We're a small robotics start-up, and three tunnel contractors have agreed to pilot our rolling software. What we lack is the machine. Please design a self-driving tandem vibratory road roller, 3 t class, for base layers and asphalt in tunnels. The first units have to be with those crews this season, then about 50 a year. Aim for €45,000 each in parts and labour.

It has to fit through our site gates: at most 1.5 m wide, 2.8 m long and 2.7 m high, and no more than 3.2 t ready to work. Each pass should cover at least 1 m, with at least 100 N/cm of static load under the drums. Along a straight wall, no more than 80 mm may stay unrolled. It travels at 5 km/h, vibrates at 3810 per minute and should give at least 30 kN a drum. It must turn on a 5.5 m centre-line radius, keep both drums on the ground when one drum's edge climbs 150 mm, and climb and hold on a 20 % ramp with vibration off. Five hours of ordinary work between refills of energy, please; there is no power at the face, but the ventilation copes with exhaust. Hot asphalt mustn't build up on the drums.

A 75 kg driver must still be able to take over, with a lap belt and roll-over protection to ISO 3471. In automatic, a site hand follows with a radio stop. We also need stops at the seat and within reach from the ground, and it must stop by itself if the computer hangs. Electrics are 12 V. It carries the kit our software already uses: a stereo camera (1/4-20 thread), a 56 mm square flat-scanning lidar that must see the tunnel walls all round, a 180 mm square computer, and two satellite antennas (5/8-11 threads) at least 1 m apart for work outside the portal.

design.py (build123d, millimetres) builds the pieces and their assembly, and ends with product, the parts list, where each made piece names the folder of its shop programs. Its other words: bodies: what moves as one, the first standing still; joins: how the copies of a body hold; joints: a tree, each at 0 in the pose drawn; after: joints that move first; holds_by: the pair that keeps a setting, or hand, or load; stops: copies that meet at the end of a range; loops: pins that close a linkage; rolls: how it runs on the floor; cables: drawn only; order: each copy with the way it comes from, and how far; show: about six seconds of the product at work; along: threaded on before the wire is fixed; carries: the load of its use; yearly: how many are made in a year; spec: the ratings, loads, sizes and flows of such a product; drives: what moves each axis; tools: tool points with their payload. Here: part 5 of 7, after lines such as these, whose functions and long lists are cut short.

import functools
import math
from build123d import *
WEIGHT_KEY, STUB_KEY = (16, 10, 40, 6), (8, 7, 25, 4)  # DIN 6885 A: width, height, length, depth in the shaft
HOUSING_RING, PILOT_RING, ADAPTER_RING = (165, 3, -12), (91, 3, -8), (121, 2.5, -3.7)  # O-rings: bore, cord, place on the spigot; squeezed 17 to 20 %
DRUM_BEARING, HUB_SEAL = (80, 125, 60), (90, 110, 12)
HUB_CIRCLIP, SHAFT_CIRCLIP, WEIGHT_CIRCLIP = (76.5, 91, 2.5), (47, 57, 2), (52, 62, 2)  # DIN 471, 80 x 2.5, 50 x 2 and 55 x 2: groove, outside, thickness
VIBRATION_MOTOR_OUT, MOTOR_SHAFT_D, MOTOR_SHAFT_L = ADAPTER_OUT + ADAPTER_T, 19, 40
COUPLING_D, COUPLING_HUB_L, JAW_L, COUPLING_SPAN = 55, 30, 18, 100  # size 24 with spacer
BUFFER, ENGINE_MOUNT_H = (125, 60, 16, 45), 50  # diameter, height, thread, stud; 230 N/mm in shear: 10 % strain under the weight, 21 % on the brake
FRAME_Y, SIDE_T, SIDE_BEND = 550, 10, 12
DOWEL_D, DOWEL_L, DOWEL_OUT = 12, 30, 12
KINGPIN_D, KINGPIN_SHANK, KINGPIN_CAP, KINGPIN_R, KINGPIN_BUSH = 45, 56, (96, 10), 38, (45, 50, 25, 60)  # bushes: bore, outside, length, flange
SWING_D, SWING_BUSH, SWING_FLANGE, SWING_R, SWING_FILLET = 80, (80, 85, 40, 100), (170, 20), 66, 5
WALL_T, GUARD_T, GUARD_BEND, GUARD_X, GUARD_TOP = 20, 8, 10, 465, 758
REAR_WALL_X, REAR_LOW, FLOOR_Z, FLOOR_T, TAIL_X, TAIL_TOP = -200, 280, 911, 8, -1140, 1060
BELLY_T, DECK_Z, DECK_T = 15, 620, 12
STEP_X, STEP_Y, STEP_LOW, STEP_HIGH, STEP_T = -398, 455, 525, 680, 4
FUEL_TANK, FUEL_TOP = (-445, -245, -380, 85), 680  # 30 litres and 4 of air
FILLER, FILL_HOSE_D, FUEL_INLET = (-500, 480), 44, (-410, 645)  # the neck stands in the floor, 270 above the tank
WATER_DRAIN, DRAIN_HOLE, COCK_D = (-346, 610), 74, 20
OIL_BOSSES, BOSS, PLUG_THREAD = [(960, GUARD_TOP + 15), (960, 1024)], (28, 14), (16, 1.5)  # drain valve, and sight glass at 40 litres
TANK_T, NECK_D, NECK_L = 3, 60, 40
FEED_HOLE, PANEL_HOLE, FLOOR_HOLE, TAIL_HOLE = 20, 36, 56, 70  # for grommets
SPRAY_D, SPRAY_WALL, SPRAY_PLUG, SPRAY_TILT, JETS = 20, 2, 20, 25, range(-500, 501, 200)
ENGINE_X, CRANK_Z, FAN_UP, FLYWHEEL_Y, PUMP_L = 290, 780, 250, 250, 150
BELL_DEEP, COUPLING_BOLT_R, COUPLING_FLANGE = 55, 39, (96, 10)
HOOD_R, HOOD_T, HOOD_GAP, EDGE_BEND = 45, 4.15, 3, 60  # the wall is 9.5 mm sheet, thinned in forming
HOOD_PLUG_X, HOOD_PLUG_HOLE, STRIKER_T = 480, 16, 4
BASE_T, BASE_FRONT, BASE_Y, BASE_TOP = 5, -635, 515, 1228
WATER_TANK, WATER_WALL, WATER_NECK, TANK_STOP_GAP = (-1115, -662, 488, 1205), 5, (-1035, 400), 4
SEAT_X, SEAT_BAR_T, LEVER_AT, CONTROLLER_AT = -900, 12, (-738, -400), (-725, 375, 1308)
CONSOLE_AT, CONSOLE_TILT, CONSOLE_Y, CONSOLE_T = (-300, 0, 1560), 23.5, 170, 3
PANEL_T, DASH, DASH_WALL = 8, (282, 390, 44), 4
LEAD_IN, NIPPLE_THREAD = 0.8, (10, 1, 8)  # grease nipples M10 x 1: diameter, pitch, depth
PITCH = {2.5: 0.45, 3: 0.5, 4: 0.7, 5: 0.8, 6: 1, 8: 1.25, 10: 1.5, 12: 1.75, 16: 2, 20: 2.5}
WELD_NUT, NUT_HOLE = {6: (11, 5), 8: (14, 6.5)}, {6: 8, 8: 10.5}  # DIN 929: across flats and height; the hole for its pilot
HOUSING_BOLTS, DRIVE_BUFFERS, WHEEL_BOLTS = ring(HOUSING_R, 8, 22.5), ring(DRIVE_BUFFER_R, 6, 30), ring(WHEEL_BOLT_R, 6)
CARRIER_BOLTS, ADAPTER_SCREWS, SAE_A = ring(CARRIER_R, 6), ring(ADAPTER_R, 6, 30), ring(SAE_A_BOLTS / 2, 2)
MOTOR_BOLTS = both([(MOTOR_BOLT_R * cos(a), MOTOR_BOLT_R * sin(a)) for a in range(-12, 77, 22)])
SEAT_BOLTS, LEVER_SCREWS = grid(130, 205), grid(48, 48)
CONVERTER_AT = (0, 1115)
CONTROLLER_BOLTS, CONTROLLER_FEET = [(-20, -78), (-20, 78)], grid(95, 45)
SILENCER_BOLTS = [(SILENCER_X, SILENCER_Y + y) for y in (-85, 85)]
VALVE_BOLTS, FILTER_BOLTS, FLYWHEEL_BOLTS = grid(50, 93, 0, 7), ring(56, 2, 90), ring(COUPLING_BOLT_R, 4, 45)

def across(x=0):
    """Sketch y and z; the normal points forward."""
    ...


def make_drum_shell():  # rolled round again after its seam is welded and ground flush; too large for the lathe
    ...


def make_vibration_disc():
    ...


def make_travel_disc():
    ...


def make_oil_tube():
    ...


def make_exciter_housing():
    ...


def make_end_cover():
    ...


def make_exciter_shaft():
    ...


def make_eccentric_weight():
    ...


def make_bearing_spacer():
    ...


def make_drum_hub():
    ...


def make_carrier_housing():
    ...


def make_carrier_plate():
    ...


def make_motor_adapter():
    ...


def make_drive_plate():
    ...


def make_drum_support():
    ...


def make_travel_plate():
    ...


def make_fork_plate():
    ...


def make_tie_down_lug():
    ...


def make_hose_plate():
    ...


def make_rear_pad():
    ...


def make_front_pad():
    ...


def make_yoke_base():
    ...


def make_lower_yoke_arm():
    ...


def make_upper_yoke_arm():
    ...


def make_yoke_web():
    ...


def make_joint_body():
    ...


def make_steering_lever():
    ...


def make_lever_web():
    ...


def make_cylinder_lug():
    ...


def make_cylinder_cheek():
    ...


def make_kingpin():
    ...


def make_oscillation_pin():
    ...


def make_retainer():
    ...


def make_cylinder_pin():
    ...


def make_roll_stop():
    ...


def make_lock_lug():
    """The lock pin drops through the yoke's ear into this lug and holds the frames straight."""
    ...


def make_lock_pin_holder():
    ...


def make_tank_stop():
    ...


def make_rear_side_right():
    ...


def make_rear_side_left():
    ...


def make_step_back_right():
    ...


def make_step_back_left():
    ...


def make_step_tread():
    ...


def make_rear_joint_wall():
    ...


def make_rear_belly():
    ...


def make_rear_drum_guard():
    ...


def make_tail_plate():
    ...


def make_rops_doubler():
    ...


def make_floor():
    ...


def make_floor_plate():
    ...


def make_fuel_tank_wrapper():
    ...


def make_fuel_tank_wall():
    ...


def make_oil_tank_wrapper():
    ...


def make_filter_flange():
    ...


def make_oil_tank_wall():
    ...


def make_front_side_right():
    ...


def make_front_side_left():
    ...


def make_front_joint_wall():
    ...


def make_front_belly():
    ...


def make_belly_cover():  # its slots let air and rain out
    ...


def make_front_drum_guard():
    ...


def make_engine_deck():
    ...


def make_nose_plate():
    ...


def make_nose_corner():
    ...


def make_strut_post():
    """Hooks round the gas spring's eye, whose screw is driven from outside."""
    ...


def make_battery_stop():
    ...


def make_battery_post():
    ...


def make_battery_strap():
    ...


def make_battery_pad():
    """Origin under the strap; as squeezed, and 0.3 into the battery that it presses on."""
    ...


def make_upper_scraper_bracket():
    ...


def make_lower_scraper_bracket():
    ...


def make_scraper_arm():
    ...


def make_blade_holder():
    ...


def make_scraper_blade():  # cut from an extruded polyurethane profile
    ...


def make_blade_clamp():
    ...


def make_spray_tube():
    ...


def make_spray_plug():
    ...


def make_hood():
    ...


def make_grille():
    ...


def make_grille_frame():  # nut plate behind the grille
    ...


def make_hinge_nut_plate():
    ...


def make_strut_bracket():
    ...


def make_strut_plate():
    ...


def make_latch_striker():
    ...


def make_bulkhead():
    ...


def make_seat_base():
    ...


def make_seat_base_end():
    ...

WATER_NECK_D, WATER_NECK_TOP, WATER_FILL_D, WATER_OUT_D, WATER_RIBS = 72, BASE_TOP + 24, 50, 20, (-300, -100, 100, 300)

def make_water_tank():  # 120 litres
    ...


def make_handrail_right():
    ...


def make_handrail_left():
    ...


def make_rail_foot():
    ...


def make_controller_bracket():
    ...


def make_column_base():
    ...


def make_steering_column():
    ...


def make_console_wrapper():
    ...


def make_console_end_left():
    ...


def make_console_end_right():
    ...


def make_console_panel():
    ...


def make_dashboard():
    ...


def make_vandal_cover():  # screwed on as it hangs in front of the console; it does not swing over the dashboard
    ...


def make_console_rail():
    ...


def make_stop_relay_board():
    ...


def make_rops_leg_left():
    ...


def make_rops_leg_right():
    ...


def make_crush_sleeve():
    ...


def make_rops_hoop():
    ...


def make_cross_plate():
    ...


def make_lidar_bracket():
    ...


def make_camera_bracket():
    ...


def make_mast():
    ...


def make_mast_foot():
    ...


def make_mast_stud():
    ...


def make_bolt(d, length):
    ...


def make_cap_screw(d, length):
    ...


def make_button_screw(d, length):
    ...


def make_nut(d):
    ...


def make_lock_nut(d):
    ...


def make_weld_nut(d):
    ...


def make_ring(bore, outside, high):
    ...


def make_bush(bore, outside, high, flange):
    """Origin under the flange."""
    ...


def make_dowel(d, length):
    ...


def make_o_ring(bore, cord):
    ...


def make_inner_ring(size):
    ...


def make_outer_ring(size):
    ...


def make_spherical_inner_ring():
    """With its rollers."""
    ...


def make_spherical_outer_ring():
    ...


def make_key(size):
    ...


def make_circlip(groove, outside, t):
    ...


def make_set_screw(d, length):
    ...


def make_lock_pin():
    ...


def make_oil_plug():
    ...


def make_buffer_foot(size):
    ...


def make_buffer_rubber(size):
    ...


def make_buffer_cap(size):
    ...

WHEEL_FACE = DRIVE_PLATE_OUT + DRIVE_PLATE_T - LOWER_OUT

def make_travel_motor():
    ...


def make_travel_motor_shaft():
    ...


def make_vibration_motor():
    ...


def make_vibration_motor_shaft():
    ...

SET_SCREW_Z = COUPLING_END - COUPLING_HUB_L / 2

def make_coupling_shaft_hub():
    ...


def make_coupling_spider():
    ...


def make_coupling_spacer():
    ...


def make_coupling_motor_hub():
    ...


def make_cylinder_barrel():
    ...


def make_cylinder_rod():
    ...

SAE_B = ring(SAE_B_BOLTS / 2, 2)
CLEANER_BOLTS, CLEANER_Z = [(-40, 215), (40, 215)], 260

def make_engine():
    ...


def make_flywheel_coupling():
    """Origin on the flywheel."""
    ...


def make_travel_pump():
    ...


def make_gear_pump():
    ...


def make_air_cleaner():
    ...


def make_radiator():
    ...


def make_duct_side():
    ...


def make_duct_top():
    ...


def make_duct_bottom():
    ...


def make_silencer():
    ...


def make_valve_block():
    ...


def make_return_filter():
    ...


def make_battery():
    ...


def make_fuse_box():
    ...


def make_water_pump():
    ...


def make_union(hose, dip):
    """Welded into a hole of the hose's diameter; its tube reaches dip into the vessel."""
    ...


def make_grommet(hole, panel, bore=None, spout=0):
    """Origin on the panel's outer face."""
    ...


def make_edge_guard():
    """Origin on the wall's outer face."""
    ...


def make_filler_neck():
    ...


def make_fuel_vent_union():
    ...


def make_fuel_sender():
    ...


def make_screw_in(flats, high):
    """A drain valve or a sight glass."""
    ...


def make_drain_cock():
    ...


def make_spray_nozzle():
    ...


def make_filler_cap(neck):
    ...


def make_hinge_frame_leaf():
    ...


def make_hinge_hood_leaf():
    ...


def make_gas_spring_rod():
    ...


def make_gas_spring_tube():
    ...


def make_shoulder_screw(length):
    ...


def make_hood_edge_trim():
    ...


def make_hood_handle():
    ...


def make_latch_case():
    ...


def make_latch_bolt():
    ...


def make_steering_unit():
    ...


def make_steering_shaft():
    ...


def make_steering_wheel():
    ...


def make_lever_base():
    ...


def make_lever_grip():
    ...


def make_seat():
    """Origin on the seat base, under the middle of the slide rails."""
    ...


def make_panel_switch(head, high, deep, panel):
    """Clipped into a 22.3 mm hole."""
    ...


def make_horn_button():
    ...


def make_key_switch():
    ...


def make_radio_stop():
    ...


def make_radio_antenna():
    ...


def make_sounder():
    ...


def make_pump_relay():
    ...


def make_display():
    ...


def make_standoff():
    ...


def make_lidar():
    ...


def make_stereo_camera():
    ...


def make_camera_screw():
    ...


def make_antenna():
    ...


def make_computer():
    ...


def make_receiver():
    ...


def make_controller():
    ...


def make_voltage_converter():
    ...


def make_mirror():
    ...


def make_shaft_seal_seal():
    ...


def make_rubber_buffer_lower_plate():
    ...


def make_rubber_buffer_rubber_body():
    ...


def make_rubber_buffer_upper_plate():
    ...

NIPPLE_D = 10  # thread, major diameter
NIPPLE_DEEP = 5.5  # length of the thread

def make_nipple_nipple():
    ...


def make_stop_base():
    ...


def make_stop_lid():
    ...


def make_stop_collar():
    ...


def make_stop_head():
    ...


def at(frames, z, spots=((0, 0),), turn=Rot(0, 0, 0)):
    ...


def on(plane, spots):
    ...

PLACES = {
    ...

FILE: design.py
    "Controller screw": at([Pos(*CONTROLLER_AT)], 12, CONTROLLER_BOLTS),
    "Voltage converter": on(across(BASE_FRONT), [CONVERTER_AT]),
}


def placed(shape, name):
    return [place * shape for place in PLACES[name]]


if __name__ == "__main__":
    assembly = Compound(children=[
        *placed(make_drum_shell(), "Drum shell"),  # Drum shell
        *placed(make_travel_disc(), "Travel disc"),  # Travel disc
        *placed(make_vibration_disc(), "Vibration disc"),  # Vibration disc
        *placed(make_oil_tube(), "Oil tube"),  # Oil tube
        *placed(make_exciter_housing(), "Exciter housing"),  # Exciter housing
        *placed(make_end_cover(), "End cover"),  # End cover
        *placed(make_bolt(12, 45), "Cover bolt, thread lock"),  # Cover bolt, thread lock
        *placed(make_oil_plug(), "Oil plug"),  # Oil plug
        *placed(make_o_ring(*HOUSING_RING[:2]), "Housing O-ring"),  # Housing O-ring
        *placed(make_o_ring(*PILOT_RING[:2]), "Pilot O-ring"),  # Pilot O-ring
        *placed(make_o_ring(*ADAPTER_RING[:2]), "Adapter O-ring"),  # Adapter O-ring
        *placed(make_exciter_shaft(), "Exciter shaft"),  # Exciter shaft
        *placed(make_eccentric_weight(), "Eccentric weight"),  # Eccentric weight
        *placed(make_key(WEIGHT_KEY), "Weight key"),  # Weight key
        *placed(make_key(STUB_KEY), "Coupling key"),  # Coupling key
        *placed(make_bearing_spacer(), "Bearing spacer"),  # Bearing spacer
        *placed(make_spherical_inner_ring(), "Exciter bearing inner ring"),  # Exciter bearing inner ring
        *placed(make_spherical_outer_ring(), "Exciter bearing outer ring"),  # Exciter bearing outer ring
        *placed(make_circlip(*SHAFT_CIRCLIP), "Shaft circlip"),  # Shaft circlip
        *placed(make_circlip(*WEIGHT_CIRCLIP), "Weight circlip"),  # Weight circlip
        *placed(make_coupling_shaft_hub(), "Coupling shaft hub"),  # Coupling shaft hub
        *placed(make_coupling_spider(), "Coupling spider"),  # Coupling spider
        *placed(make_coupling_spacer(), "Coupling spacer"),  # Coupling spacer
        *placed(make_coupling_motor_hub(), "Coupling motor hub"),  # Coupling motor hub
        *placed(make_set_screw(8, 12), "Coupling set screw, thread lock"),  # Coupling set screw, thread lock
        *placed(make_drum_hub(), "Drum hub"),  # Drum hub
        *placed(make_bolt(12, 50), "Hub bolt, thread lock"),  # Hub bolt, thread lock
        *placed(make_inner_ring(DRUM_BEARING), "Drum bearing inner ring"),  # Drum bearing inner ring
        *placed(make_outer_ring(DRUM_BEARING), "Drum bearing outer ring"),  # Drum bearing outer ring
        *placed(make_circlip(*HUB_CIRCLIP), "Hub circlip"),  # Hub circlip
        *placed(make_shaft_seal_seal(), "Hub seal"),  # Hub seal
        *placed(make_carrier_housing(), "Carrier housing"),  # Carrier housing
        *placed(make_carrier_plate(), "Carrier plate"),  # Carrier plate
        *placed(make_bolt(10, 25), "Carrier bolt, thread lock"),  # Carrier bolt, thread lock
        *placed(make_motor_adapter(), "Motor adapter"),  # Motor adapter
        *placed(make_cap_screw(8, 35), "Adapter screw, thread lock"),  # Adapter screw, thread lock
        *placed(make_vibration_motor(), "Vibration motor"),  # Vibration motor
        *placed(make_vibration_motor_shaft(), "Vibration motor shaft"),  # Vibration motor shaft
        *placed(make_cap_screw(10, 30), "Vibration motor screw, thread lock"),  # Vibration motor screw, thread lock
        *placed(make_buffer_foot(BUFFER), "Drive buffer foot"),  # Drive buffer foot
        *placed(make_buffer_rubber(BUFFER), "Drive buffer rubber"),  # Drive buffer rubber
        *placed(make_buffer_cap(BUFFER), "Drive buffer cap"),  # Drive buffer cap
        *placed(make_buffer_foot(BUFFER), "Carrier buffer foot"),  # Carrier buffer foot
        *placed(make_buffer_rubber(BUFFER), "Carrier buffer rubber"),  # Carrier buffer rubber
        *placed(make_buffer_cap(BUFFER), "Carrier buffer cap"),  # Carrier buffer cap
        *placed(make_bolt(16, 30), "Drive buffer bolt, thread lock"),  # Drive buffer bolt, thread lock
        *placed(make_bolt(16, 30), "Carrier buffer bolt, thread lock"),  # Carrier buffer bolt, thread lock
        *placed(make_nut(16), "Buffer nut, thread lock"),  # Buffer nut, thread lock
        *placed(make_drive_plate(), "Drive plate"),  # Drive plate
        *placed(make_bolt(12, 30), "Wheel bolt, thread lock"),  # Wheel bolt, thread lock
        *placed(make_travel_motor(), "Travel motor"),  # Travel motor
        *placed(make_travel_motor_shaft(), "Travel motor shaft"),  # Travel motor shaft
        *placed(make_bolt(12, 40), "Travel motor bolt, thread lock"),  # Travel motor bolt, thread lock
        *placed(make_drum_support(), "Drum support"),  # Drum support
        *placed(make_travel_plate(), "Travel plate"),  # Travel plate
        *placed(make_fork_plate(), "Fork plate"),  # Fork plate
        *placed(make_tie_down_lug(), "Tie-down lug"),  # Tie-down lug
        *placed(make_bolt(16, 50), "Support bolt, thread lock"),  # Support bolt, thread lock
        *placed(make_dowel(DOWEL_D, DOWEL_L), "Support dowel"),  # Support dowel
        *placed(make_hose_plate(), "Hose plate"),  # Hose plate
        *placed(make_bolt(8, 30), "Hose plate bolt, thread lock"),  # Hose plate bolt, thread lock
        *placed(make_rear_side_right(), "Rear side right"),  # Rear side right
        *placed(make_rear_side_left(), "Rear side left"),  # Rear side left
        *placed(make_rear_joint_wall(), "Rear joint wall"),  # Rear joint wall
        *placed(make_rear_belly(), "Rear belly"),  # Rear belly
        *placed(make_rear_drum_guard(), "Rear drum guard"),  # Rear drum guard
        *placed(make_tail_plate(), "Tail plate"),  # Tail plate
        *placed(make_floor(), "Floor"),  # Floor
        *placed(make_step_back_right(), "Step back right"),  # Step back right
        *placed(make_step_back_left(), "Step back left"),  # Step back left
        *placed(make_fuel_tank_wrapper(), "Fuel tank wrapper"),  # Fuel tank wrapper
        *placed(make_step_tread(), "Step tread"),  # Step tread
        *placed(make_fuel_tank_wall(), "Fuel tank wall"),  # Fuel tank wall
        *placed(make_filler_neck(), "Filler neck"),  # Filler neck
        *placed(make_filler_cap(NECK_D), "Fuel cap"),  # Fuel cap
        *placed(make_union(12, FUEL_TOP - REAR_LOW - BELLY_T - 15), "Fuel pickup"),  # Fuel pickup
        *placed(make_union(12, TANK_T), "Fuel return union"),  # Fuel return union
        *placed(make_fuel_vent_union(), "Fuel vent union"),  # Fuel vent union
        *placed(make_union(FILL_HOSE_D, TANK_T), "Fuel inlet union"),  # Fuel inlet union
        *placed(make_filter_flange(), "Sender flange"),  # Sender flange
        *placed(make_fuel_sender(), "Fuel sender"),  # Fuel sender
        *placed(make_cap_screw(6, 16), "Sender screw, thread lock"),  # Sender screw, thread lock
        *placed(make_oil_plug(), "Fuel drain plug"),  # Fuel drain plug
        *placed(make_grommet(DRAIN_HOLE, STEP_T, COCK_D), "Step grommet"),  # Step grommet
        *placed(make_drain_cock(), "Water drain cock"),  # Water drain cock
        *placed(make_edge_guard(), "Edge guard"),  # Edge guard
        *placed(make_grommet(FLOOR_HOLE, FLOOR_T), "Floor grommet"),  # Floor grommet
        *placed(make_grommet(TAIL_HOLE, SIDE_T), "Tail grommet"),  # Tail grommet
        *placed(make_rear_pad(), "Rear pad"),  # Rear pad
        *placed(make_rops_doubler(), "Rops doubler"),  # Rops doubler
        *placed(make_cylinder_lug(), "Cylinder lug"),  # Cylinder lug
        *placed(make_cylinder_cheek(), "Cylinder cheek"),  # Cylinder cheek
        *placed(make_tank_stop(), "Tank stop"),  # Tank stop
        *placed(make_floor_plate(), "Floor plate"),  # Floor plate
        *placed(make_button_screw(8, 16), "Floor plate screw, thread lock"),  # Floor plate screw, thread lock
        *placed(make_yoke_base(), "Yoke base"),  # Yoke base
        *placed(make_lower_yoke_arm(), "Lower yoke arm"),  # Lower yoke arm
        *placed(make_upper_yoke_arm(), "Upper yoke arm"),  # Upper yoke arm
        *placed(make_yoke_web(), "Yoke web"),  # Yoke web
        *placed(make_dowel(DOWEL_D, DOWEL_L), "Yoke dowel"),  # Yoke dowel
        *placed(make_ring(17, 30, 3), "Yoke washer"),  # Yoke washer
        *placed(make_bolt(16, 40), "Yoke bolt, thread lock"),  # Yoke bolt, thread lock
        *placed(make_joint_body(), "Joint body"),  # Joint body
        *placed(make_steering_lever(), "Steering lever"),  # Steering lever
        *placed(make_lever_web(), "Lever web"),  # Lever web
        *placed(make_lock_lug(), "Lock lug"),  # Lock lug
        *placed(make_kingpin(), "Kingpin"),  # Kingpin
        *placed(make_bolt(10, 35), "Kingpin screw, thread lock"),  # Kingpin screw, thread lock
        *placed(make_bush(*KINGPIN_BUSH), "Kingpin bush"),  # Kingpin bush
        *placed(make_oscillation_pin(), "Oscillation pin"),  # Oscillation pin
        *placed(make_bolt(16, 40), "Oscillation pin bolt, thread lock"),  # Oscillation pin bolt, thread lock
        *placed(make_bush(*SWING_BUSH), "Oscillation bush"),  # Oscillation bush
        *placed(make_nipple_nipple(), "Grease nipple"),  # Grease nipple
        *placed(make_retainer(), "Retainer"),  # Retainer
        *placed(make_bolt(12, 35), "Retainer bolt, thread lock"),  # Retainer bolt, thread lock
        *placed(make_roll_stop(), "Roll stop"),  # Roll stop
        *placed(make_cylinder_barrel(), "Steering cylinder barrel"),  # Steering cylinder barrel
        *placed(make_cylinder_rod(), "Steering cylinder rod"),  # Steering cylinder rod
        *placed(make_cylinder_pin(), "Cylinder pin"),  # Cylinder pin
        *placed(make_cap_screw(8, 20), "Cylinder pin screw, thread lock"),  # Cylinder pin screw, thread lock
        *placed(make_lock_pin_holder(), "Lock pin holder"),  # Lock pin holder
        *placed(make_lock_pin(), "Lock pin"),  # Lock pin
        *placed(make_front_side_right(), "Front side right"),  # Front side right
        *placed(make_front_side_left(), "Front side left"),  # Front side left
        *placed(make_front_joint_wall(), "Front joint wall"),  # Front joint wall
        *placed(make_front_belly(), "Front belly"),  # Front belly
        *placed(make_front_drum_guard(), "Front drum guard"),  # Front drum guard
        *placed(make_engine_deck(), "Engine deck"),  # Engine deck
        *placed(make_nose_plate(), "Nose plate"),  # Nose plate
        *placed(make_oil_tank_wrapper(), "Oil tank wrapper"),  # Oil tank wrapper
        *placed(make_oil_tank_wall(), "Oil tank wall"),  # Oil tank wall
        *placed(make_union(32, TANK_T), "Oil suction union"),  # Oil suction union
        *placed(make_union(18, TANK_T), "Oil drain union"),  # Oil drain union
        *placed(make_ring(PLUG_THREAD[0], *BOSS), "Oil tank boss"),  # Oil tank boss
        *placed(make_screw_in(22, 26), "Oil drain valve"),  # Oil drain valve
        *placed(make_screw_in(22, 10), "Oil sight glass"),  # Oil sight glass
        *placed(make_belly_cover(), "Belly cover"),  # Belly cover
        *placed(make_bolt(8, 20), "Belly cover bolt, thread lock"),  # Belly cover bolt, thread lock
        *placed(make_grommet(FEED_HOLE, SIDE_T), "Aerial grommet"),  # Aerial grommet
        *placed(make_grommet(FEED_HOLE, GUARD_T), "Feed grommet"),  # Feed grommet
        *placed(make_nose_corner(), "Nose corner"),  # Nose corner
        *placed(make_front_pad(), "Front pad"),  # Front pad
        *placed(make_strut_post(), "Strut post"),  # Strut post
        *placed(make_bulkhead(), "Bulkhead"),  # Bulkhead
        *placed(make_bolt(10, 20), "Bulkhead bolt, thread lock"),  # Bulkhead bolt, thread lock
        *placed(make_engine(), "Diesel engine"),  # Diesel engine
        *placed(make_rubber_buffer_lower_plate(), "Engine mount foot"),  # Engine mount foot
        *placed(make_rubber_buffer_rubber_body(), "Engine mount rubber"),  # Engine mount rubber
        *placed(make_rubber_buffer_upper_plate(), "Engine mount cap"),  # Engine mount cap
        *placed(make_bolt(12, 25), "Engine bolt, thread lock"),  # Engine bolt, thread lock
        *placed(make_flywheel_coupling(), "Flywheel coupling"),  # Flywheel coupling
        *placed(make_cap_screw(8, 25), "Flywheel screw, thread lock"),  # Flywheel screw, thread lock
        *placed(make_travel_pump(), "Travel pump"),  # Travel pump
        *placed(make_bolt(12, 35), "Travel pump bolt, thread lock"),  # Travel pump bolt, thread lock
        *placed(make_gear_pump(), "Gear pump"),  # Gear pump
        *placed(make_cap_screw(10, 30), "Gear pump screw, thread lock"),  # Gear pump screw, thread lock
        *placed(make_air_cleaner(), "Air cleaner"),  # Air cleaner
        *placed(make_radiator(), "Radiator"),  # Radiator
        *placed(make_duct_side(), "Duct side"),  # Duct side
        *placed(make_duct_top(), "Duct top"),  # Duct top
        *placed(make_duct_bottom(), "Duct bottom"),  # Duct bottom
        *placed(make_silencer(), "Silencer"),  # Silencer
        *placed(make_bolt(10, 25), "Silencer bolt"),  # Silencer bolt
        *placed(make_valve_block(), "Valve block"),  # Valve block
        *placed(make_bolt(8, 20), "Valve block bolt, thread lock"),  # Valve block bolt, thread lock
        *placed(make_bolt(8, 16), "Radiator bolt, thread lock"),  # Radiator bolt, thread lock
        *placed(make_bolt(8, 20), "Air cleaner bolt, thread lock"),  # Air cleaner bolt, thread lock
        *placed(make_filter_flange(), "Filter flange"),  # Filter flange
        *placed(make_return_filter(), "Return filter"),  # Return filter
        *placed(make_cap_screw(6, 16), "Filter screw, thread lock"),  # Filter screw, thread lock
        *placed(make_battery(), "Battery"),  # Battery
        *placed(make_battery_stop(), "Battery stop"),  # Battery stop
        *placed(make_battery_post(), "Battery post"),  # Battery post
        *placed(make_battery_strap(), "Battery strap"),  # Battery strap
        *placed(make_battery_pad(), "Battery pad"),  # Battery pad
        *placed(make_bolt(8, 200), "Battery strap bolt, thread lock"),  # Battery strap bolt, thread lock
        *placed(make_fuse_box(), "Fuse box"),  # Fuse box
        *placed(make_cap_screw(6, 12), "Fuse box screw"),  # Fuse box screw
        *placed(make_upper_scraper_bracket(), "Upper scraper bracket"),  # Upper scraper bracket
        *placed(make_lower_scraper_bracket(), "Lower scraper bracket"),  # Lower scraper bracket
        *placed(make_ring(10.5, 20, 2), "Bracket washer"),  # Bracket washer
        *placed(make_bolt(10, 20), "Bracket bolt, thread lock"),  # Bracket bolt, thread lock
        *placed(make_scraper_arm(), "Scraper arm"),  # Scraper arm
        *placed(make_blade_holder(), "Blade holder"),  # Blade holder
        *placed(make_scraper_blade(), "Scraper blade"),  # Scraper blade
        *placed(make_blade_clamp(), "Blade clamp"),  # Blade clamp
        *placed(make_lock_nut(8), "Blade nut"),  # Blade nut
        *placed(make_bolt(8, 30), "Blade bolt"),  # Blade bolt
        *placed(make_bolt(12, 35), "Scraper pivot bolt"),  # Scraper pivot bolt
        *placed(make_lock_nut(12), "Scraper pivot nut"),  # Scraper pivot nut
        *placed(make_spray_tube(), "Spray tube"),  # Spray tube
        *placed(make_spray_plug(), "Spray plug"),  # Spray plug
        *placed(make_spray_nozzle(), "Spray nozzle"),  # Spray nozzle
        *placed(make_union(10, SPRAY_WALL), "Spray union"),  # Spray union
        *placed(make_bolt(8, 20), "Spray bar bolt, thread lock"),  # Spray bar bolt, thread lock
        *placed(make_water_pump(), "Water pump"),  # Water pump
        *placed(make_cap_screw(6, 12), "Water pump screw"),  # Water pump screw
        *placed(make_hood(), "Hood"),  # Hood
        *placed(make_hood_edge_trim(), "Hood edge trim"),  # Hood edge trim
        *placed(make_grille(), "Grille"),  # Grille
        *placed(make_grille_frame(), "Grille frame"),  # Grille frame
        *placed(make_button_screw(6, 12), "Grille screw"),  # Grille screw
        *placed(make_hood_handle(), "Hood handle"),  # Hood handle
        *placed(make_cap_screw(6, 25), "Handle screw"),  # Handle screw
        *placed(make_ring(6.4, 12, 1.6), "Hood washer"),  # Hood washer
        *placed(make_lock_nut(6), "Handle nut"),  # Handle nut
        *placed(make_grommet(HOOD_PLUG_HOLE, HOOD_T, 0), "Hood plug"),  # Hood plug
        *placed(make_latch_striker(), "Latch striker"),  # Latch striker
        *placed(make_button_screw(6, 10), "Striker screw, nylon patch"),  # Striker screw, nylon patch
        *placed(make_hinge_frame_leaf(), "Hinge frame leaf"),  # Hinge frame leaf
        *placed(make_hinge_hood_leaf(), "Hinge hood leaf"),  # Hinge hood leaf
        *placed(make_button_screw(8, 20), "Hinge frame screw, thread lock"),  # Hinge frame screw, thread lock
        *placed(make_button_screw(8, 16), "Hinge hood screw"),  # Hinge hood screw
        *placed(make_hinge_nut_plate(), "Hinge nut plate"),  # Hinge nut plate

        *placed(make_strut_bracket(), "Strut bracket"),  # Strut bracket
        *placed(make_strut_plate(), "Strut plate"),  # Strut plate
        *placed(make_button_screw(8, 16), "Strut plate screw, nylon patch"),  # Strut plate screw, nylon patch
        *placed(make_gas_spring_rod(), "Gas spring rod"),  # Gas spring rod
        *placed(make_gas_spring_tube(), "Gas spring tube"),  # Gas spring tube
        *placed(make_shoulder_screw(12), "Strut screw, thread lock"),  # Strut screw, thread lock
        *placed(make_latch_case(), "Hood latch case"),  # Hood latch case
        *placed(make_latch_bolt(), "Hood latch bolt"),  # Hood latch bolt
        *placed(make_weld_nut(6), "Latch nut"),  # Latch nut
        *placed(make_cap_screw(6, 12), "Latch screw, thread lock"),  # Latch screw, thread lock
        *placed(make_seat_base(), "Seat base"),  # Seat base
        *placed(make_seat_base_end(), "Seat base end"),  # Seat base end
        *placed(make_weld_nut(8), "Seat base nut"),  # Seat base nut
        *placed(make_weld_nut(6), "Seat base small nut"),  # Seat base small nut
        *placed(make_weld_nut(8), "Rail nut"),  # Rail nut
        *placed(make_bolt(8, 16), "Seat base bolt, thread lock"),  # Seat base bolt, thread lock
        *placed(make_bolt(8, 25), "Tail bolt, thread lock"),  # Tail bolt, thread lock
        *placed(make_water_tank(), "Water tank"),  # Water tank
        *placed(make_grommet(WATER_OUT_D + 0.6, WATER_WALL, 10, 25), "Water outlet"),  # Water outlet
        *placed(make_filler_cap(WATER_NECK_D - 2), "Water cap"),  # Water cap
        *placed(make_seat(), "Seat"),  # Seat
        *placed(make_bolt(8, 20), "Seat bolt, thread lock"),  # Seat bolt, thread lock
        *placed(make_handrail_right(), "Handrail right"),  # Handrail right
        *placed(make_handrail_left(), "Handrail left"),  # Handrail left
        *placed(make_rail_foot(), "Rail foot"),  # Rail foot
        *placed(make_bolt(8, 20), "Rail bolt, thread lock"),  # Rail bolt, thread lock
        *placed(make_lever_base(), "Travel lever base"),  # Travel lever base
        *placed(make_lever_grip(), "Travel lever grip"),  # Travel lever grip
        *placed(make_cap_screw(6, 16), "Travel lever screw"),  # Travel lever screw
        *placed(make_column_base(), "Column base"),  # Column base
        *placed(make_bolt(8, 16), "Column bolt, thread lock"),  # Column bolt, thread lock
        *placed(make_steering_column(), "Steering column"),  # Steering column
        *placed(make_console_wrapper(), "Console wrapper"),  # Console wrapper
        *placed(make_console_end_right(), "Console end right"),  # Console end right
        *placed(make_console_end_left(), "Console end left"),  # Console end left
        *placed(make_console_panel(), "Console panel"),  # Console panel
        *placed(make_weld_nut(6), "Cover nut"),  # Cover nut
        *placed(make_grommet(PANEL_HOLE, PANEL_T), "Panel grommet"),  # Panel grommet
        *placed(make_console_rail(), "Console rail"),  # Console rail
        *placed(make_dashboard(), "Dashboard"),  # Dashboard
        *placed(make_ring(6.4, 12, 1.6), "Dashboard washer"),  # Dashboard washer
        *placed(make_cap_screw(6, 55), "Dashboard screw"),  # Dashboard screw
        *placed(make_vandal_cover(), "Vandal cover"),  # Vandal cover
        *placed(make_button_screw(6, 10), "Cover screw, thread lock"),  # Cover screw, thread lock
        *placed(make_steering_unit(), "Steering unit"),  # Steering unit
        *placed(make_steering_shaft(), "Steering shaft"),  # Steering shaft
        *placed(make_cap_screw(8, 20), "Steering unit screw, thread lock"),  # Steering unit screw, thread lock
        *placed(make_steering_wheel(), "Steering wheel"),  # Steering wheel
        *placed(make_nut(16), "Steering wheel nut, thread lock"),  # Steering wheel nut, thread lock
        *placed(make_panel_switch(44, 34, 40, CONSOLE_T), "Throttle knob"),  # Throttle knob
        *placed(make_key_switch(), "Key switch"),  # Key switch
        *placed(make_bolt(6, 10), "Earth screw, thread lock"),  # Earth screw, thread lock
        *placed(make_horn_button(), "Horn button"),  # Horn button
        *placed(make_panel_switch(30, 12, 28, DASH_WALL), "Dashboard switch"),  # Dashboard switch
        *placed(make_display(), "Display"),  # Display
        *placed(make_stop_base(), "Emergency stop base"),  # Emergency stop base
        *placed(make_stop_lid(), "Emergency stop lid"),  # Emergency stop lid
        *placed(make_stop_collar(), "Emergency stop collar"),  # Emergency stop collar
        *placed(make_stop_head(), "Emergency stop head"),  # Emergency stop head
        *placed(make_cap_screw(4, 10), "Emergency stop screw, nylon patch"),  # Emergency stop screw, nylon patch
        *placed(make_radio_stop(), "Radio stop receiver"),  # Radio stop receiver
        *placed(make_cap_screw(4, 8), "Radio screw, nylon patch"),  # Radio screw, nylon patch
        *placed(make_radio_antenna(), "Radio antenna"),  # Radio antenna
        *placed(make_sounder(), "Sounder"),  # Sounder
        *placed(make_pump_relay(), "Pump relay"),  # Pump relay
        *placed(make_cap_screw(6, 12), "Tail screw, thread lock"),  # Tail screw, thread lock
        *placed(make_stop_relay_board(), "Stop relay board"),  # Stop relay board
        *placed(make_standoff(), "Board standoff"),  # Board standoff
        *placed(make_cap_screw(3, 6), "Board screw"),  # Board screw
        *placed(make_rops_leg_right(), "Rops leg right"),  # Rops leg right
        *placed(make_rops_leg_left(), "Rops leg left"),  # Rops leg left
        *placed(make_rops_hoop(), "Rops hoop"),  # Rops hoop
        *placed(make_cross_plate(), "Cross plate"),  # Cross plate
        *placed(make_crush_sleeve(), "Crush sleeve"),  # Crush sleeve
        *placed(make_ring(21, 37, 3), "Rops washer"),  # Rops washer
        *placed(make_bolt(20, 100), "Rops bolt"),  # Rops bolt
        *placed(make_mirror(), "Mirror"),  # Mirror
        *placed(make_cap_screw(6, 10), "Mirror bolt, thread lock"),  # Mirror bolt, thread lock
        *placed(make_lidar_bracket(), "Lidar bracket"),  # Lidar bracket
        *placed(make_cap_screw(6, 10), "Lidar bracket screw, thread lock"),  # Lidar bracket screw, thread lock
        *placed(make_lidar(), "Lidar"),  # Lidar
        *placed(make_cap_screw(2.5, 6), "Lidar screw"),  # Lidar screw
        *placed(make_camera_bracket(), "Camera bracket"),  # Camera bracket
        *placed(make_cap_screw(6, 10), "Camera bracket screw, thread lock"),  # Camera bracket screw, thread lock
        *placed(make_stereo_camera(), "Stereo camera"),  # Stereo camera
        *placed(make_camera_screw(), "Camera screw"),  # Camera screw
        *placed(make_mast_foot(), "Mast foot"),  # Mast foot
        *placed(make_mast(), "Mast"),  # Mast
        *placed(make_mast_stud(), "Mast stud"),  # Mast stud
        *placed(make_bolt(8, 20), "Mast bolt, thread lock"),  # Mast bolt, thread lock
        *placed(make_antenna(), "Satellite antenna"),  # Satellite antenna
        *placed(make_computer(), "Embedded computer"),  # Embedded computer
        *placed(make_receiver(), "Satellite receiver"),  # Satellite receiver
        *placed(make_cap_screw(4, 8), "Electronics screw, thread lock"),  # Electronics screw, thread lock
        *placed(make_controller_bracket(), "Controller bracket"),  # Controller bracket
        *placed(make_weld_nut(6), "Controller nut"),  # Controller nut
        *placed(make_cap_screw(6, 16), "Controller bracket screw, thread lock"),  # Controller bracket screw, thread lock
        *placed(make_controller(), "Vehicle controller"),  # Vehicle controller
        *placed(make_cap_screw(6, 20), "Controller screw"),  # Controller screw
        *placed(make_voltage_converter(), "Voltage converter"),  # Voltage converter
    ])


# The product
YELLOW, BLACK, GREY, ROPS_GREY, DRUM_GREY, MAST_BROWN, ZINC = "#f0b000 paint", "#232427 paint", "#464a51 paint", "#383d40 paint", "#2a2e33 paint", "#43362f paint", "zinc steel"
S235, S355, CRMO = "mild steel S235", "structural steel S355", "alloy steel 42CrMo4"
PISTON_MOTOR = "radial piston hydraulic wheel motor, 400 cm3, 380 bar, with spring brake 2500 N m and speed encoder"
GEAR_MOTOR = "hydraulic gear motor, 8 cm3, 250 bar, 4000 rpm, SAE A, with flange gasket and speed encoder"
CYLINDER = "hydraulic cylinder 63/35 x 110, 160 bar, eyes with sealed PTFE-lined spherical plain bearings for 25 mm pins, with built-in linear position encoder"
DRUM_BUFFER, ENGINE_BUFFER = "rubber buffer mount 125 x 60 M16, 70 Shore A, stud 45 mm and tapped hole", "rubber buffer mount 75 x 50 M12, stud 37 mm and tapped hole"
ROLLER_BEARING = "spherical roller bearing 22310 E C4 for vibrating machines, 50 x 110 x 40"
JAW_COUPLING = "double elastic jaw coupling, size 24, 100 between the shafts, bores 30 and 19, 60 N m"
BUTT_HINGE, SPRING_LATCH = "steel butt hinge 90 x 96, for M8", "spring latch with 12 mm bolt"
GAS_SPRING = "gas spring with eyes 10/22, stroke 300, length 704, 400 N"
JOYSTICK, ORBITROL = "single-axis travel lever with friction hold, potentiometer, neutral switch and vibration button, 5 V", "hydrostatic steering unit 80 cm3 with column"
STOP_STATION = "emergency stop station 68 x 68, 40 mm head, 2 NC"


def made(folder, material, finish, **more):
    return {"folder": folder, "material": material, "finish": finish, **more}


def bought(what, finish, material, grams, **more):
    return {"bought": what, "finish": finish, "material": material, "grams": grams, **more}


def thread(d, start, end, male=False, pitch=None):
    return {"male": male, "d": d, "pitch": pitch or PITCH[d], "from": start, "to": end}


def threads(d, spots, start, end):
    return [thread(d, (u, v, start), (u, v, end)) for u, v in spots]


FINE_PLUG = thread(PLUG_THREAD[0], (0, 0, 0), (0, 0, -12), True, PLUG_THREAD[1])
PIECES = {
    "Drum shell": made("drum_shell", S355, "#6b6259 paint", inside=DRUM_GREY),
    "Travel disc": made("travel_disc", S355, DRUM_GREY),
    "Vibration disc": made("vibration_disc", S355, DRUM_GREY),
    "Oil tube": made("oil_tube", S355, DRUM_GREY),
    "Exciter housing": made("exciter_housing", S355, "blackened steel"),
    "End cover": made("end_cover", S355, "blackened steel"),
    "Cover bolt, thread lock": {"bought": "ISO4017 M12x45"},
    "Oil plug": bought("screw plug DIN 908 M16 x 1.5 with NBR sealing ring and relief valve", ZINC, "steel", 25, threads=[FINE_PLUG]),
    "Housing O-ring": {"bought": "ORING 165x3", "material": "rubber NBR"},
    "Pilot O-ring": {"bought": "ORING 91x3", "material": "rubber NBR"},
    "Adapter O-ring": {"bought": "ORING 121x2.5", "material": "rubber NBR"},
    "Exciter shaft": made("exciter_shaft", CRMO, "steel"),
    "Eccentric weight": made("eccentric_weight", S235, "blackened steel"),
    "Weight key": bought("parallel key DIN 6885 A 16 x 10 x 40", "steel", "steel", 46),
    "Coupling key": bought("parallel key DIN 6885 A 8 x 7 x 25", "steel", "steel", 10),
    "Bearing spacer": made("bearing_spacer", S355, "blackened steel"),
    "Exciter bearing inner ring": bought(ROLLER_BEARING, "steel", "bearing steel", 850),
    "Exciter bearing outer ring": bought(ROLLER_BEARING, "steel", "bearing steel", 1050),
    "Shaft circlip": bought("external circlip DIN 471 50 x 2", "blackened steel", "spring steel", 10, flexible=True),
    "Weight circlip": bought("external circlip DIN 471 55 x 2", "blackened steel", "spring steel", 11, flexible=True),
    "Coupling shaft hub": bought(JAW_COUPLING, "steel", "steel", 450),
    "Coupling spider": bought(JAW_COUPLING, "red plastic", "polyurethane", 25),
    "Coupling spacer": bought(JAW_COUPLING, "aluminium", "aluminium", 500),
    "Coupling motor hub": bought(JAW_COUPLING, "steel", "steel", 550, threads=[thread(8, (0, COUPLING_D / 2, SET_SCREW_Z), (0, MOTOR_SHAFT_D / 2, SET_SCREW_Z))]),
    "Coupling set screw, thread lock": {"bought": "ISO4026 M8x12"},
    "Drum hub": made("drum_hub", S355, "blackened steel"),
    "Hub bolt, thread lock": {"bought": "ISO4017 M12x50"},
    "Drum bearing inner ring": bought("sealed two-row cylindrical roller bearing NNF5016, 80 x 125 x 60", "steel", "bearing steel", 1200),
    "Drum bearing outer ring": bought("sealed two-row cylindrical roller bearing NNF5016, 80 x 125 x 60", "steel", "bearing steel", 1450),
    "Hub circlip": bought("external circlip DIN 471 80 x 2.5", "blackened steel", "spring steel", 27, flexible=True),
    "Hub seal": bought("rotary shaft seal 90 x 110 x 12, type A, nbr", "black rubber", "rubber", 83),
    "Carrier housing": made("carrier_housing", S355, "#77736c paint"),
    "Carrier plate": made("carrier_plate", S355, DRUM_GREY),
    "Carrier bolt, thread lock": {"bought": "ISO4017 M10x25"},
    "Motor adapter": made("motor_adapter", S355, "#77736c paint"),
    "Adapter screw, thread lock": {"bought": "ISO4762 M8x35"},
    "Vibration motor": bought(GEAR_MOTOR, "#a9a6a0 paint", "aluminium", 3300),
    "Vibration motor shaft": bought(GEAR_MOTOR, "steel", "steel", 250),
    "Vibration motor screw, thread lock": {"bought": "ISO4762 M10x30"},
    "Drive buffer foot": bought(DRUM_BUFFER, ZINC, "zinc steel", 455, threads=[thread(BUFFER[2], (0, 0, 0), (0, 0, -BUFFER[3]), True)]),
    "Drive buffer rubber": bought(DRUM_BUFFER, "black rubber", "rubber NR", 670),
    "Drive buffer cap": bought(DRUM_BUFFER, ZINC, "zinc steel", 420, threads=[thread(BUFFER[2], (0, 0, BUFFER[1]), (0, 0, BUFFER[1] - BUFFER[2] - 3))]),
    "Carrier buffer foot": bought(DRUM_BUFFER, ZINC, "zinc steel", 455, threads=[thread(BUFFER[2], (0, 0, 0), (0, 0, -BUFFER[3]), True)]),
    "Carrier buffer rubber": bought(DRUM_BUFFER, "black rubber", "rubber NR", 670),
    "Carrier buffer cap": bought(DRUM_BUFFER, ZINC, "zinc steel", 420, threads=[thread(BUFFER[2], (0, 0, BUFFER[1]), (0, 0, BUFFER[1] - BUFFER[2] - 3))]),
    "Drive buffer bolt, thread lock": {"bought": "ISO4017 M16x30"},
    "Carrier buffer bolt, thread lock": {"bought": "ISO4017 M16x30"},
    "Buffer nut, thread lock": {"bought": "ISO4032 M16"},
    "Drive plate": made("drive_plate", S355, DRUM_GREY),
    "Wheel bolt, thread lock": {"bought": "ISO4017 M12x30"},
    "Travel motor": bought(PISTON_MOTOR, "#3a302a paint", "cast iron", 33000, threads=threads(12, MOTOR_BOLTS, 0, -20)),
    "Travel motor shaft": bought(PISTON_MOTOR, "steel", "steel", 7000, threads=threads(12, WHEEL_BOLTS, WHEEL_FACE, -89)),
    "Travel motor bolt, thread lock": {"bought": "ISO4017 M12x40", "finish": YELLOW},
    "Drum support": made("drum_support", S235, YELLOW),
    "Travel plate": made("travel_plate", "mild steel S235", YELLOW),
    "Fork plate": made("fork_plate", "mild steel S235", YELLOW),
    "Tie-down lug": made("tie_down_lug", "mild steel S235", YELLOW),
    "Support bolt, thread lock": {"bought": "ISO4017 M16x50", "finish": YELLOW},
    "Support dowel": {"bought": "ISO2338 12x30"},
    "Hose plate": made("hose_plate", S235, ZINC),
    "Hose plate bolt, thread lock": {"bought": "ISO4017 M8x30"},
    "Rear side right": made("rear_side_right", S235, YELLOW),
    "Rear side left": made("rear_side_left", S235, YELLOW),
    "Rear joint wall": made("rear_joint_wall", S355, YELLOW),
    "Rear belly": made("rear_belly", S235, YELLOW),
    "Rear drum guard": made("rear_drum_guard", S235, YELLOW),
    "Tail plate": made("tail_plate", S235, YELLOW),
    "Floor": made("floor", S235, YELLOW),
    "Step back right": made("step_back_right", S235, YELLOW),
    "Step back left": made("step_back_left", S235, YELLOW),
    "Fuel tank wrapper": made("fuel_tank_wrapper", S235, YELLOW),
    "Step tread": made("step_tread", "mild steel S235", YELLOW),
    "Fuel tank wall": made("fuel_tank_wall", "mild steel S235", YELLOW),
    "Filler neck": bought("weld-in filler neck M60 x 2 with spout for 44 mm hose and vent nipple for 18 mm hose", "steel", "mild steel S235", 410, threads=[thread(NECK_D, (0, 0, NECK_L - 22), (0, 0, NECK_L), True, 2)]),
    "Fuel cap": bought("vented screw cap M60 x 2 for diesel", "black plastic", "PA6", 90, threads=[thread(NECK_D, (0, 0, -16), (0, 0, 0), False, 2)]),
    "Fuel pickup": bought("weld-in hose union for 12 mm hose, with dip tube 370 long", "steel", "mild steel S235", 210),
    "Fuel return union": bought("weld-in hose union for 12 mm hose", "steel", "mild steel S235", 22),
    "Fuel vent union": bought("weld-in hose union for 18 mm hose, with fill-limit tube 48 long and bleed hole", "steel", "mild steel S235", 90),
    "Fuel inlet union": bought("weld-in hose union for 44 mm hose", "steel", "mild steel S235", 320),
    "Sender flange": made("filter_flange", "mild steel S235", YELLOW),
    "Fuel sender": bought("dip tube fuel level sender 385 long, 12 V 0.1 W, on a cover with NBR gasket", "aluminium", "aluminium", 520),
    "Sender screw, thread lock": {"bought": "ISO4762 M6x16"},
    "Fuel drain plug": bought("screw plug DIN 908 M16 x 1.5 with NBR sealing ring", ZINC, "steel", 25, threads=[FINE_PLUG]),
    "Step grommet": bought("rubber grommet for a 74 mm hole, 4 mm panel, bore 20", "black rubber", "rubber EPDM", 45, flexible=True),
    "Water drain cock": bought("angled drain cock for 12 mm hose", "nickel", "brass", 210),
    "Edge guard": bought("rubber edge guard for 20 mm plate, cut to 840 mm", "black rubber", "rubber EPDM", 95, flexible=True),
    "Floor grommet": bought("rubber grommet for a 56 mm hole, 8 mm panel", "black rubber", "rubber EPDM", 9, flexible=True),
    "Tail grommet": bought("rubber grommet for a 70 mm hole, 10 mm panel", "black rubber", "rubber EPDM", 12, flexible=True),
    "Rear pad": made("rear_pad", "mild steel S235", YELLOW),
    "Rops doubler": made("rops_doubler", "mild steel S235", YELLOW),
    "Cylinder lug": made("cylinder_lug", S355, YELLOW),
    "Cylinder cheek": made("cylinder_cheek", S355, YELLOW),
    "Tank stop": made("tank_stop", "mild steel S235", YELLOW),
    "Floor plate": made("floor_plate", S235, "#55534f paint"),
    "Floor plate screw, thread lock": {"bought": "ISO7380 M8x16"},
    "Yoke base": made("yoke_base", S355, YELLOW),
    "Lower yoke arm": made("lower_yoke_arm", S355, YELLOW),
    "Upper yoke arm": made("upper_yoke_arm", S355, YELLOW),
    "Yoke web": made("yoke_web", S355, YELLOW),
    "Yoke dowel": {"bought": "ISO2338 12x30"},
    "Yoke washer": {"bought": "ISO7089 M16"},
    "Yoke bolt, thread lock": {"bought": "ISO4017 M16x40"},
    "Joint body": made("joint_body", S355, YELLOW),
    "Steering lever": made("steering_lever", S355, YELLOW),
    "Lever web": made("lever_web", S355, YELLOW),
    "Lock lug": made("lock_lug", S355, YELLOW),
    "Kingpin": made("kingpin", CRMO, YELLOW),
    "Kingpin screw, thread lock": {"bought": "ISO4017 M10x35", "finish": YELLOW},
    "Kingpin bush": bought("flanged bush 45 E8 x 50 x 25, flange 60 x 3, aluminium bronze with grease grooves", "bronze", "bronze", 95),
    "Oscillation pin": made("oscillation_pin", CRMO, "blackened steel"),
    "Oscillation pin bolt, thread lock": {"bought": "ISO4017 M16x40"},
    "Oscillation bush": bought("flanged bush 80 E8 x 85 x 40, flange 100 x 3, aluminium bronze with grease grooves", "bronze", "bronze", 260),
    "Grease nipple": bought("grease nipple M10x1, DIN 71412 A, straight", ZINC, "steel", 6, threads=[thread(NIPPLE_D, (0, 0, 0), (0, 0, -NIPPLE_DEEP), True, NIPPLE_THREAD[1])]),
    "Retainer": made("retainer", S355, YELLOW),
    "Retainer bolt, thread lock": {"bought": "ISO4017 M12x35", "finish": YELLOW},
    "Roll stop": made("roll_stop", S355, YELLOW),
    "Steering cylinder barrel": bought(CYLINDER, BLACK, "steel", 4600),
    "Steering cylinder rod": bought(CYLINDER, "chrome", "steel, hard chromed", 2700),
    "Cylinder pin": made("cylinder_pin", CRMO, "blackened steel"),
    "Cylinder pin screw, thread lock": {"bought": "ISO4762 M8x20"},
    "Lock pin holder": made("lock_pin_holder", "mild steel S235", YELLOW),
    "Lock pin": bought("detent pin 24 x 88 with spring ball", YELLOW, "alloy steel 42CrMo4", 420),
    "Front side right": made("front_side_right", S235, YELLOW),
    "Front side left": made("front_side_left", S235, YELLOW),
    "Front joint wall": made("front_joint_wall", S355, YELLOW),
    "Front belly": made("front_belly", S235, YELLOW),
    "Front drum guard": made("front_drum_guard", S235, YELLOW),
    "Engine deck": made("engine_deck", S235, YELLOW),
    "Nose plate": made("nose_plate", S235, YELLOW),
    "Oil tank wrapper": made("oil_tank_wrapper", S235, YELLOW),
    "Oil tank wall": made("oil_tank_wall", "mild steel S235", YELLOW),
    "Oil suction union": bought("weld-in hose union for 32 mm hose", "steel", "mild steel S235", 160),
    "Oil drain union": bought("weld-in hose union for 18 mm hose", "steel", "mild steel S235", 45),
    "Oil tank boss": bought("weld-on boss M16 x 1.5", "steel", "mild steel S235", 45, threads=[thread(PLUG_THREAD[0], (0, 0, 0), (0, 0, BOSS[1]), False, PLUG_THREAD[1])]),
    "Oil drain valve": bought("oil drain valve M16 x 1.5 with NBR seal and cap, opened by its drain hose", "brass", "brass", 75, threads=[FINE_PLUG]),
    "Oil sight glass": bought("oil level sight glass M16 x 1.5 with NBR seal", "aluminium", "aluminium", 15, threads=[FINE_PLUG]),
    "Belly cover": made("belly_cover", S235, YELLOW),
    "Belly cover bolt, thread lock": {"bought": "ISO4017 M8x20"},
    "Aerial grommet": bought("rubber grommet for a 20 mm hole, 10 mm panel", "black rubber", "rubber EPDM", 3, flexible=True),
    "Feed grommet": bought("rubber grommet for a 20 mm hole, 8 mm panel", "black rubber", "rubber EPDM", 3, flexible=True),
    "Nose corner": made("nose_corner", "mild steel S235", YELLOW),
    "Front pad": made("front_pad", "mild steel S235", YELLOW),
    "Strut post": made("strut_post", "mild steel S235", YELLOW),
    "Bulkhead": made("bulkhead", S235, GREY),
    "Bulkhead bolt, thread lock": {"bought": "ISO4017 M10x20"},
    "Diesel engine": bought("three-cylinder diesel engine, 25.6 kW at 2600 rpm, with guarded fan, lagged exhaust downpipe, starter and 12 V 40 A alternator", "#5d6f80 paint", "cast iron", 165000,
                            threads=[thread(d, (u, y, v), (u, y - deep, v)) for d, y, deep, spots in ((12, FLYWHEEL_Y, 24, SAE_B), (8, FLYWHEEL_Y - BELL_DEEP, 16, FLYWHEEL_BOLTS)) for u, v in spots] + threads(8, CLEANER_BOLTS, CLEANER_Z, CLEANER_Z - 20)),
    "Engine mount foot": bought(ENGINE_BUFFER, ZINC, "zinc steel", 134, threads=[thread(12, (0, 0, 0), (0, 0, -37), True)]),
    "Engine mount rubber": bought(ENGINE_BUFFER, "black rubber", "rubber, 55 shore a", 218, flexible=True),
    "Engine mount cap": bought(ENGINE_BUFFER, ZINC, "zinc steel", 112, threads=[thread(12, (0, 0, 50), (0, 0, 38))]),
    "Engine bolt, thread lock": {"bought": "ISO4017 M12x25"},
    "Flywheel coupling": bought("flexible flywheel flange coupling with steel hub for the SAE B spline, 13 teeth, 160 N m", "black plastic", "PA6-GF30", 520),
    "Flywheel screw, thread lock": {"bought": "ISO4762 M8x25"},
    "Travel pump": bought("variable axial piston pump 28 cm3, 380 bar, SAE B with splined shaft, with charge port, relief valves and 12 V proportional control", BLACK, "cast iron", 21000, threads=threads(10, SAE_A, PUMP_L, PUMP_L - 20)),
    "Travel pump bolt, thread lock": {"bought": "ISO4017 M12x35"},
    "Gear pump": bought("tandem gear pump 13 + 6 cm3, SAE A, for vibration and steering", "aluminium", "aluminium", 5200),
    "Gear pump screw, thread lock": {"bought": "ISO4762 M10x30"},
    "Air cleaner": bought("dry air cleaner, 5 inch, with bracket", "black plastic", "PP", 1500),
    "Radiator": bought("radiator and oil cooler side by side, 30 kW, with cowl and feet", "#161616 paint", "aluminium", 15000),
    "Duct side": made("duct_side", "foam", "#2a2a2a rubber"),
    "Duct top": made("duct_top", "foam", "#2a2a2a rubber"),
    "Duct bottom": made("duct_bottom", "foam", "#2a2a2a rubber"),
    "Silencer": bought("exhaust silencer with tail pipe", "#241f1c paint", "aluminised steel", 5000, threads=threads(10, SILENCER_BOLTS, DECK_Z - DECK_T, DECK_Z - DECK_T - 20)),
    "Silencer bolt": {"bought": "ISO4017 M10x25"},
    "Valve block": bought("manifold with proportional steering valve, vibration valves, brake release valve and relief valves of 250, 160 and 25 bar, 12 V, ISO 4401 size 03", "steel", "steel", 13000),
    "Valve block bolt, thread lock": {"bought": "ISO4017 M8x20"},
    "Radiator bolt, thread lock": {"bought": "ISO4017 M8x16"},
    "Air cleaner bolt, thread lock": {"bought": "ISO4017 M8x20"},
    "Filter flange": made("filter_flange", "mild steel S235", YELLOW),
    "Return filter": bought("tank-top return filter, 10 micron, with gasket, bypass, filler and breather", "aluminium", "aluminium", 1100),
    "Filter screw, thread lock": {"bought": "ISO4762 M6x16"},
    "Battery": bought("starter battery 12 V 70 Ah 640 A, EN 50342 L3", "black plastic", "PP", 17500),
    "Battery stop": made("battery_stop", "mild steel S235", YELLOW),
    "Battery post": made("battery_post", S235, ZINC),
    "Battery strap": made("battery_strap", S355, ZINC),
    "Battery pad": bought("self-adhesive cellular EPDM strip, 40 wide, 20 thick when free, cut to 150", "#2a2a2a rubber", "foam", 20),
    "Battery strap bolt, thread lock": {"bought": "ISO4017 M8x200"},
    "Fuse box": bought("sealed fuse and relay box, 12 V, 8 ways", "black plastic", "PA6", 450),
    "Fuse box screw": {"bought": "ISO4762 M6x12"},
    "Upper scraper bracket": made("upper_scraper_bracket", S235, ZINC),
    "Lower scraper bracket": made("lower_scraper_bracket", S235, ZINC),
    "Bracket washer": {"bought": "ISO7089 M10"},
    "Bracket bolt, thread lock": {"bought": "ISO4017 M10x20"},
    "Scraper arm": made("scraper_arm", S235, ZINC),
    "Blade holder": made("blade_holder", S235, ZINC),
    "Scraper blade": made("scraper_blade", "TPU", "#a5502a plastic"),
    "Blade clamp": made("blade_clamp", S235, ZINC),
    "Blade nut": {"bought": "ISO7040 M8"},
    "Blade bolt": {"bought": "ISO4017 M8x30"},
    "Scraper pivot bolt": {"bought": "ISO4017 M12x35"},
    "Scraper pivot nut": {"bought": "ISO7040 M12"},
    "Spray tube": made("spray_tube", "stainless steel 304", "stainless steel"),
    "Spray plug": made("spray_plug", "stainless steel 304", "stainless steel"),
    "Spray nozzle": bought("clip-on flat-fan nozzle for 20 mm tube, 110 degrees, 0.4 l/min at 2 bar, with seal and anti-drip valve", "black plastic", "PP", 9),
    "Spray union": bought("weld-in hose union for 10 mm hose", "stainless steel", "stainless steel 304", 18),
    "Spray bar bolt, thread lock": {"bought": "ISO4017 M8x20"},
    "Water pump": bought("diaphragm water pump 12 V 40 W with strainer", "black plastic", "PP", 1300),
    "Water pump screw": {"bought": "ISO4762 M6x12"},
    "Hood": made("hood", "PC-ABS", GREY),
    "Hood edge trim": bought("rubber edge trim 26 x 7, cut to length", "#2c2f34 rubber", "rubber EPDM", 650),
    "Grille": made("grille", S235, "#6a7078 paint"),
    "Grille frame": made("grille_frame", S235, BLACK),
    "Grille screw": {"bought": "ISO7380 M6x12"},
    "Hood handle": bought("bow handle, 150 mm centres, counterbored for M6", "black plastic", "PA6", 95),
    "Handle screw": {"bought": "ISO4762 M6x25"},
    "Hood washer": {"bought": "ISO7089 M6"},
    "Handle nut": {"bought": "ISO7040 M6"},
    "Hood plug": bought("blind rubber grommet for a 16 mm hole, 4 mm panel", "black rubber", "rubber EPDM", 3, flexible=True),
    "Latch striker": made("latch_striker", S235, ZINC),
    "Striker screw, nylon patch": {"bought": "ISO7380 M6x10"},
    "Hinge frame leaf": bought(BUTT_HINGE, BLACK, "steel", 150),
    "Hinge hood leaf": bought(BUTT_HINGE, BLACK, "steel", 130),
    "Hinge frame screw, thread lock": {"bought": "ISO7380 M8x20"},
    "Hinge hood screw": {"bought": "ISO7380 M8x16"},
    "Hinge nut plate": made("hinge_nut_plate", S235, ZINC),
    "Strut bracket": made("strut_bracket", S235, ZINC),
    "Strut plate": made("strut_plate", S235, GREY),
    "Strut plate screw, nylon patch": {"bought": "ISO7380 M8x16"},
    "Gas spring rod": bought(GAS_SPRING, "chrome", "steel", 230),
    "Gas spring tube": bought(GAS_SPRING, BLACK, "steel", 330),
    "Strut screw, thread lock": bought("shoulder screw 10 x 10, M8, ISO 7379", "blackened steel", "steel", 20, threads=[thread(8, (0, 0, 0), (0, 0, -12), True)]),
    "Hood latch case": bought(SPRING_LATCH, ZINC, "zinc", 260),
    "Hood latch bolt": bought(SPRING_LATCH, ZINC, "steel", 45),
    "Latch nut": bought("hexagon weld nut DIN 929 M6", "steel", "mild steel S235", 3, threads=[thread(6, (0, 0, 0), (0, 0, WELD_NUT[6][1]))]),
    "Latch screw, thread lock": {"bought": "ISO4762 M6x12"},
    "Seat base": made("seat_base", S235, GREY),
    "Seat base end": made("seat_base_end", S235, GREY),
    "Seat base nut": bought("hexagon weld nut DIN 929 M8", "steel", "mild steel S235", 6, threads=[thread(8, (0, 0, 0), (0, 0, WELD_NUT[8][1]))]),
    "Seat base small nut": bought("hexagon weld nut DIN 929 M6", "steel", "mild steel S235", 3, threads=[thread(6, (0, 0, 0), (0, 0, WELD_NUT[6][1]))]),
    "Rail nut": bought("hexagon weld nut DIN 929 M8", "steel", "mild steel S235", 6, threads=[thread(8, (0, 0, 0), (0, 0, WELD_NUT[8][1]))]),
    "Seat base bolt, thread lock": {"bought": "ISO4017 M8x16"},
    "Tail bolt, thread lock": {"bought": "ISO4017 M8x25"},
    "Water tank": made("water_tank", "HDPE", "black plastic"),
    "Water outlet": bought("push-in tank bung for a 20 mm hole, with hose spout", "black rubber", "rubber EPDM", 8, flexible=True),
    "Water cap": bought("vented push-on rubber cap for a 72 mm neck", "black rubber", "rubber EPDM", 110),
    "Seat": bought("driver's seat with slide rails, armrest, retracting lap belt to ISO 6683 and seat switch, 12 V", "#232323 plastic", "vinyl over foam on a steel pan", 15000, threads=threads(8, SEAT_BOLTS, 0, SEAT_BAR_T)),
    "Seat bolt, thread lock": {"bought": "ISO4017 M8x20"},
    "Handrail right": made("handrail_right", S235, BLACK),
    "Handrail left": made("handrail_left", S235, BLACK),
    "Rail foot": made("rail_foot", S235, BLACK),
    "Rail bolt, thread lock": {"bought": "ISO4017 M8x20"},
    "Travel lever base": bought(JOYSTICK, "black plastic", "PA6", 700),
    "Travel lever grip": bought(JOYSTICK, "black plastic", "PA6", 220),
    "Travel lever screw": {"bought": "ISO4762 M6x16"},
    "Column base": made("column_base", S235, BLACK),
    "Column bolt, thread lock": {"bought": "ISO4017 M8x16"},
    "Steering column": made("steering_column", S235, BLACK),
    "Console wrapper": made("console_wrapper", S235, BLACK),
    "Console end right": made("console_end_right", S235, BLACK),
    "Console end left": made("console_end_left", S235, BLACK),
    "Console panel": made("console_panel", S235, BLACK),
    "Cover nut": bought("hexagon weld nut DIN 929 M6", "steel", "mild steel S235", 3, threads=[thread(6, (0, 0, 0), (0, 0, WELD_NUT[6][1]))]),
    "Panel grommet": bought("rubber grommet for a 36 mm hole, 8 mm panel", "black rubber", "rubber EPDM", 5, flexible=True),
    "Console rail": made("console_rail", S355, BLACK),
    "Dashboard": made("dashboard", "PA12", "#35373a plastic"),
    "Dashboard washer": {"bought": "ISO7089 M6"},
    "Dashboard screw": {"bought": "ISO4762 M6x55"},
    "Vandal cover": made("vandal_cover", S235, GREY),
    "Cover screw, thread lock": {"bought": "ISO7380 M6x10"},
    "Steering unit": bought(ORBITROL, BLACK, "cast iron", 5500),
    "Steering shaft": bought(ORBITROL, "steel", "steel", 400, threads=[thread(16, (0, 0, 70), (0, 0, 88), True)]),
    "Steering unit screw, thread lock": {"bought": "ISO4762 M8x20"},
    "Steering wheel": bought("steering wheel 325 mm with spinner knob", "black plastic", "polyurethane on steel", 1400),
    "Steering wheel nut, thread lock": {"bought": "ISO4032 M16"},
    "Throttle knob": bought("snap-in rotary switch for engine speed, 12 V 10 A", "black plastic", "PA6", 70),
    "Key switch": bought("snap-in ignition key switch, 12 V 30 A, run contact live while starting", "chrome", "zinc", 90),
    "Earth screw, thread lock": {"bought": "ISO4017 M6x10"},
    "Horn button": bought("snap-in horn button, 12 V 5 A", "white plastic", "PA6", 30),
    "Dashboard switch": bought("snap-in sealed selector switch, three positions, 12 V 5 A", "black plastic", "PA6", 25),
    "Display": bought("snap-in round CAN display 52 mm, 12 V 1 W", "black plastic", "PC", 80),
    "Emergency stop base": bought(STOP_STATION, "grey plastic", "pc", 55),
    "Emergency stop lid": bought(STOP_STATION, "yellow plastic", "pc", 45),
    "Emergency stop collar": bought(STOP_STATION, "black plastic", "pa6", 46),
    "Emergency stop head": bought(STOP_STATION, "red plastic", "pa6", 14),
    "Emergency stop screw, nylon patch": {"bought": "ISO4762 M4x10"},
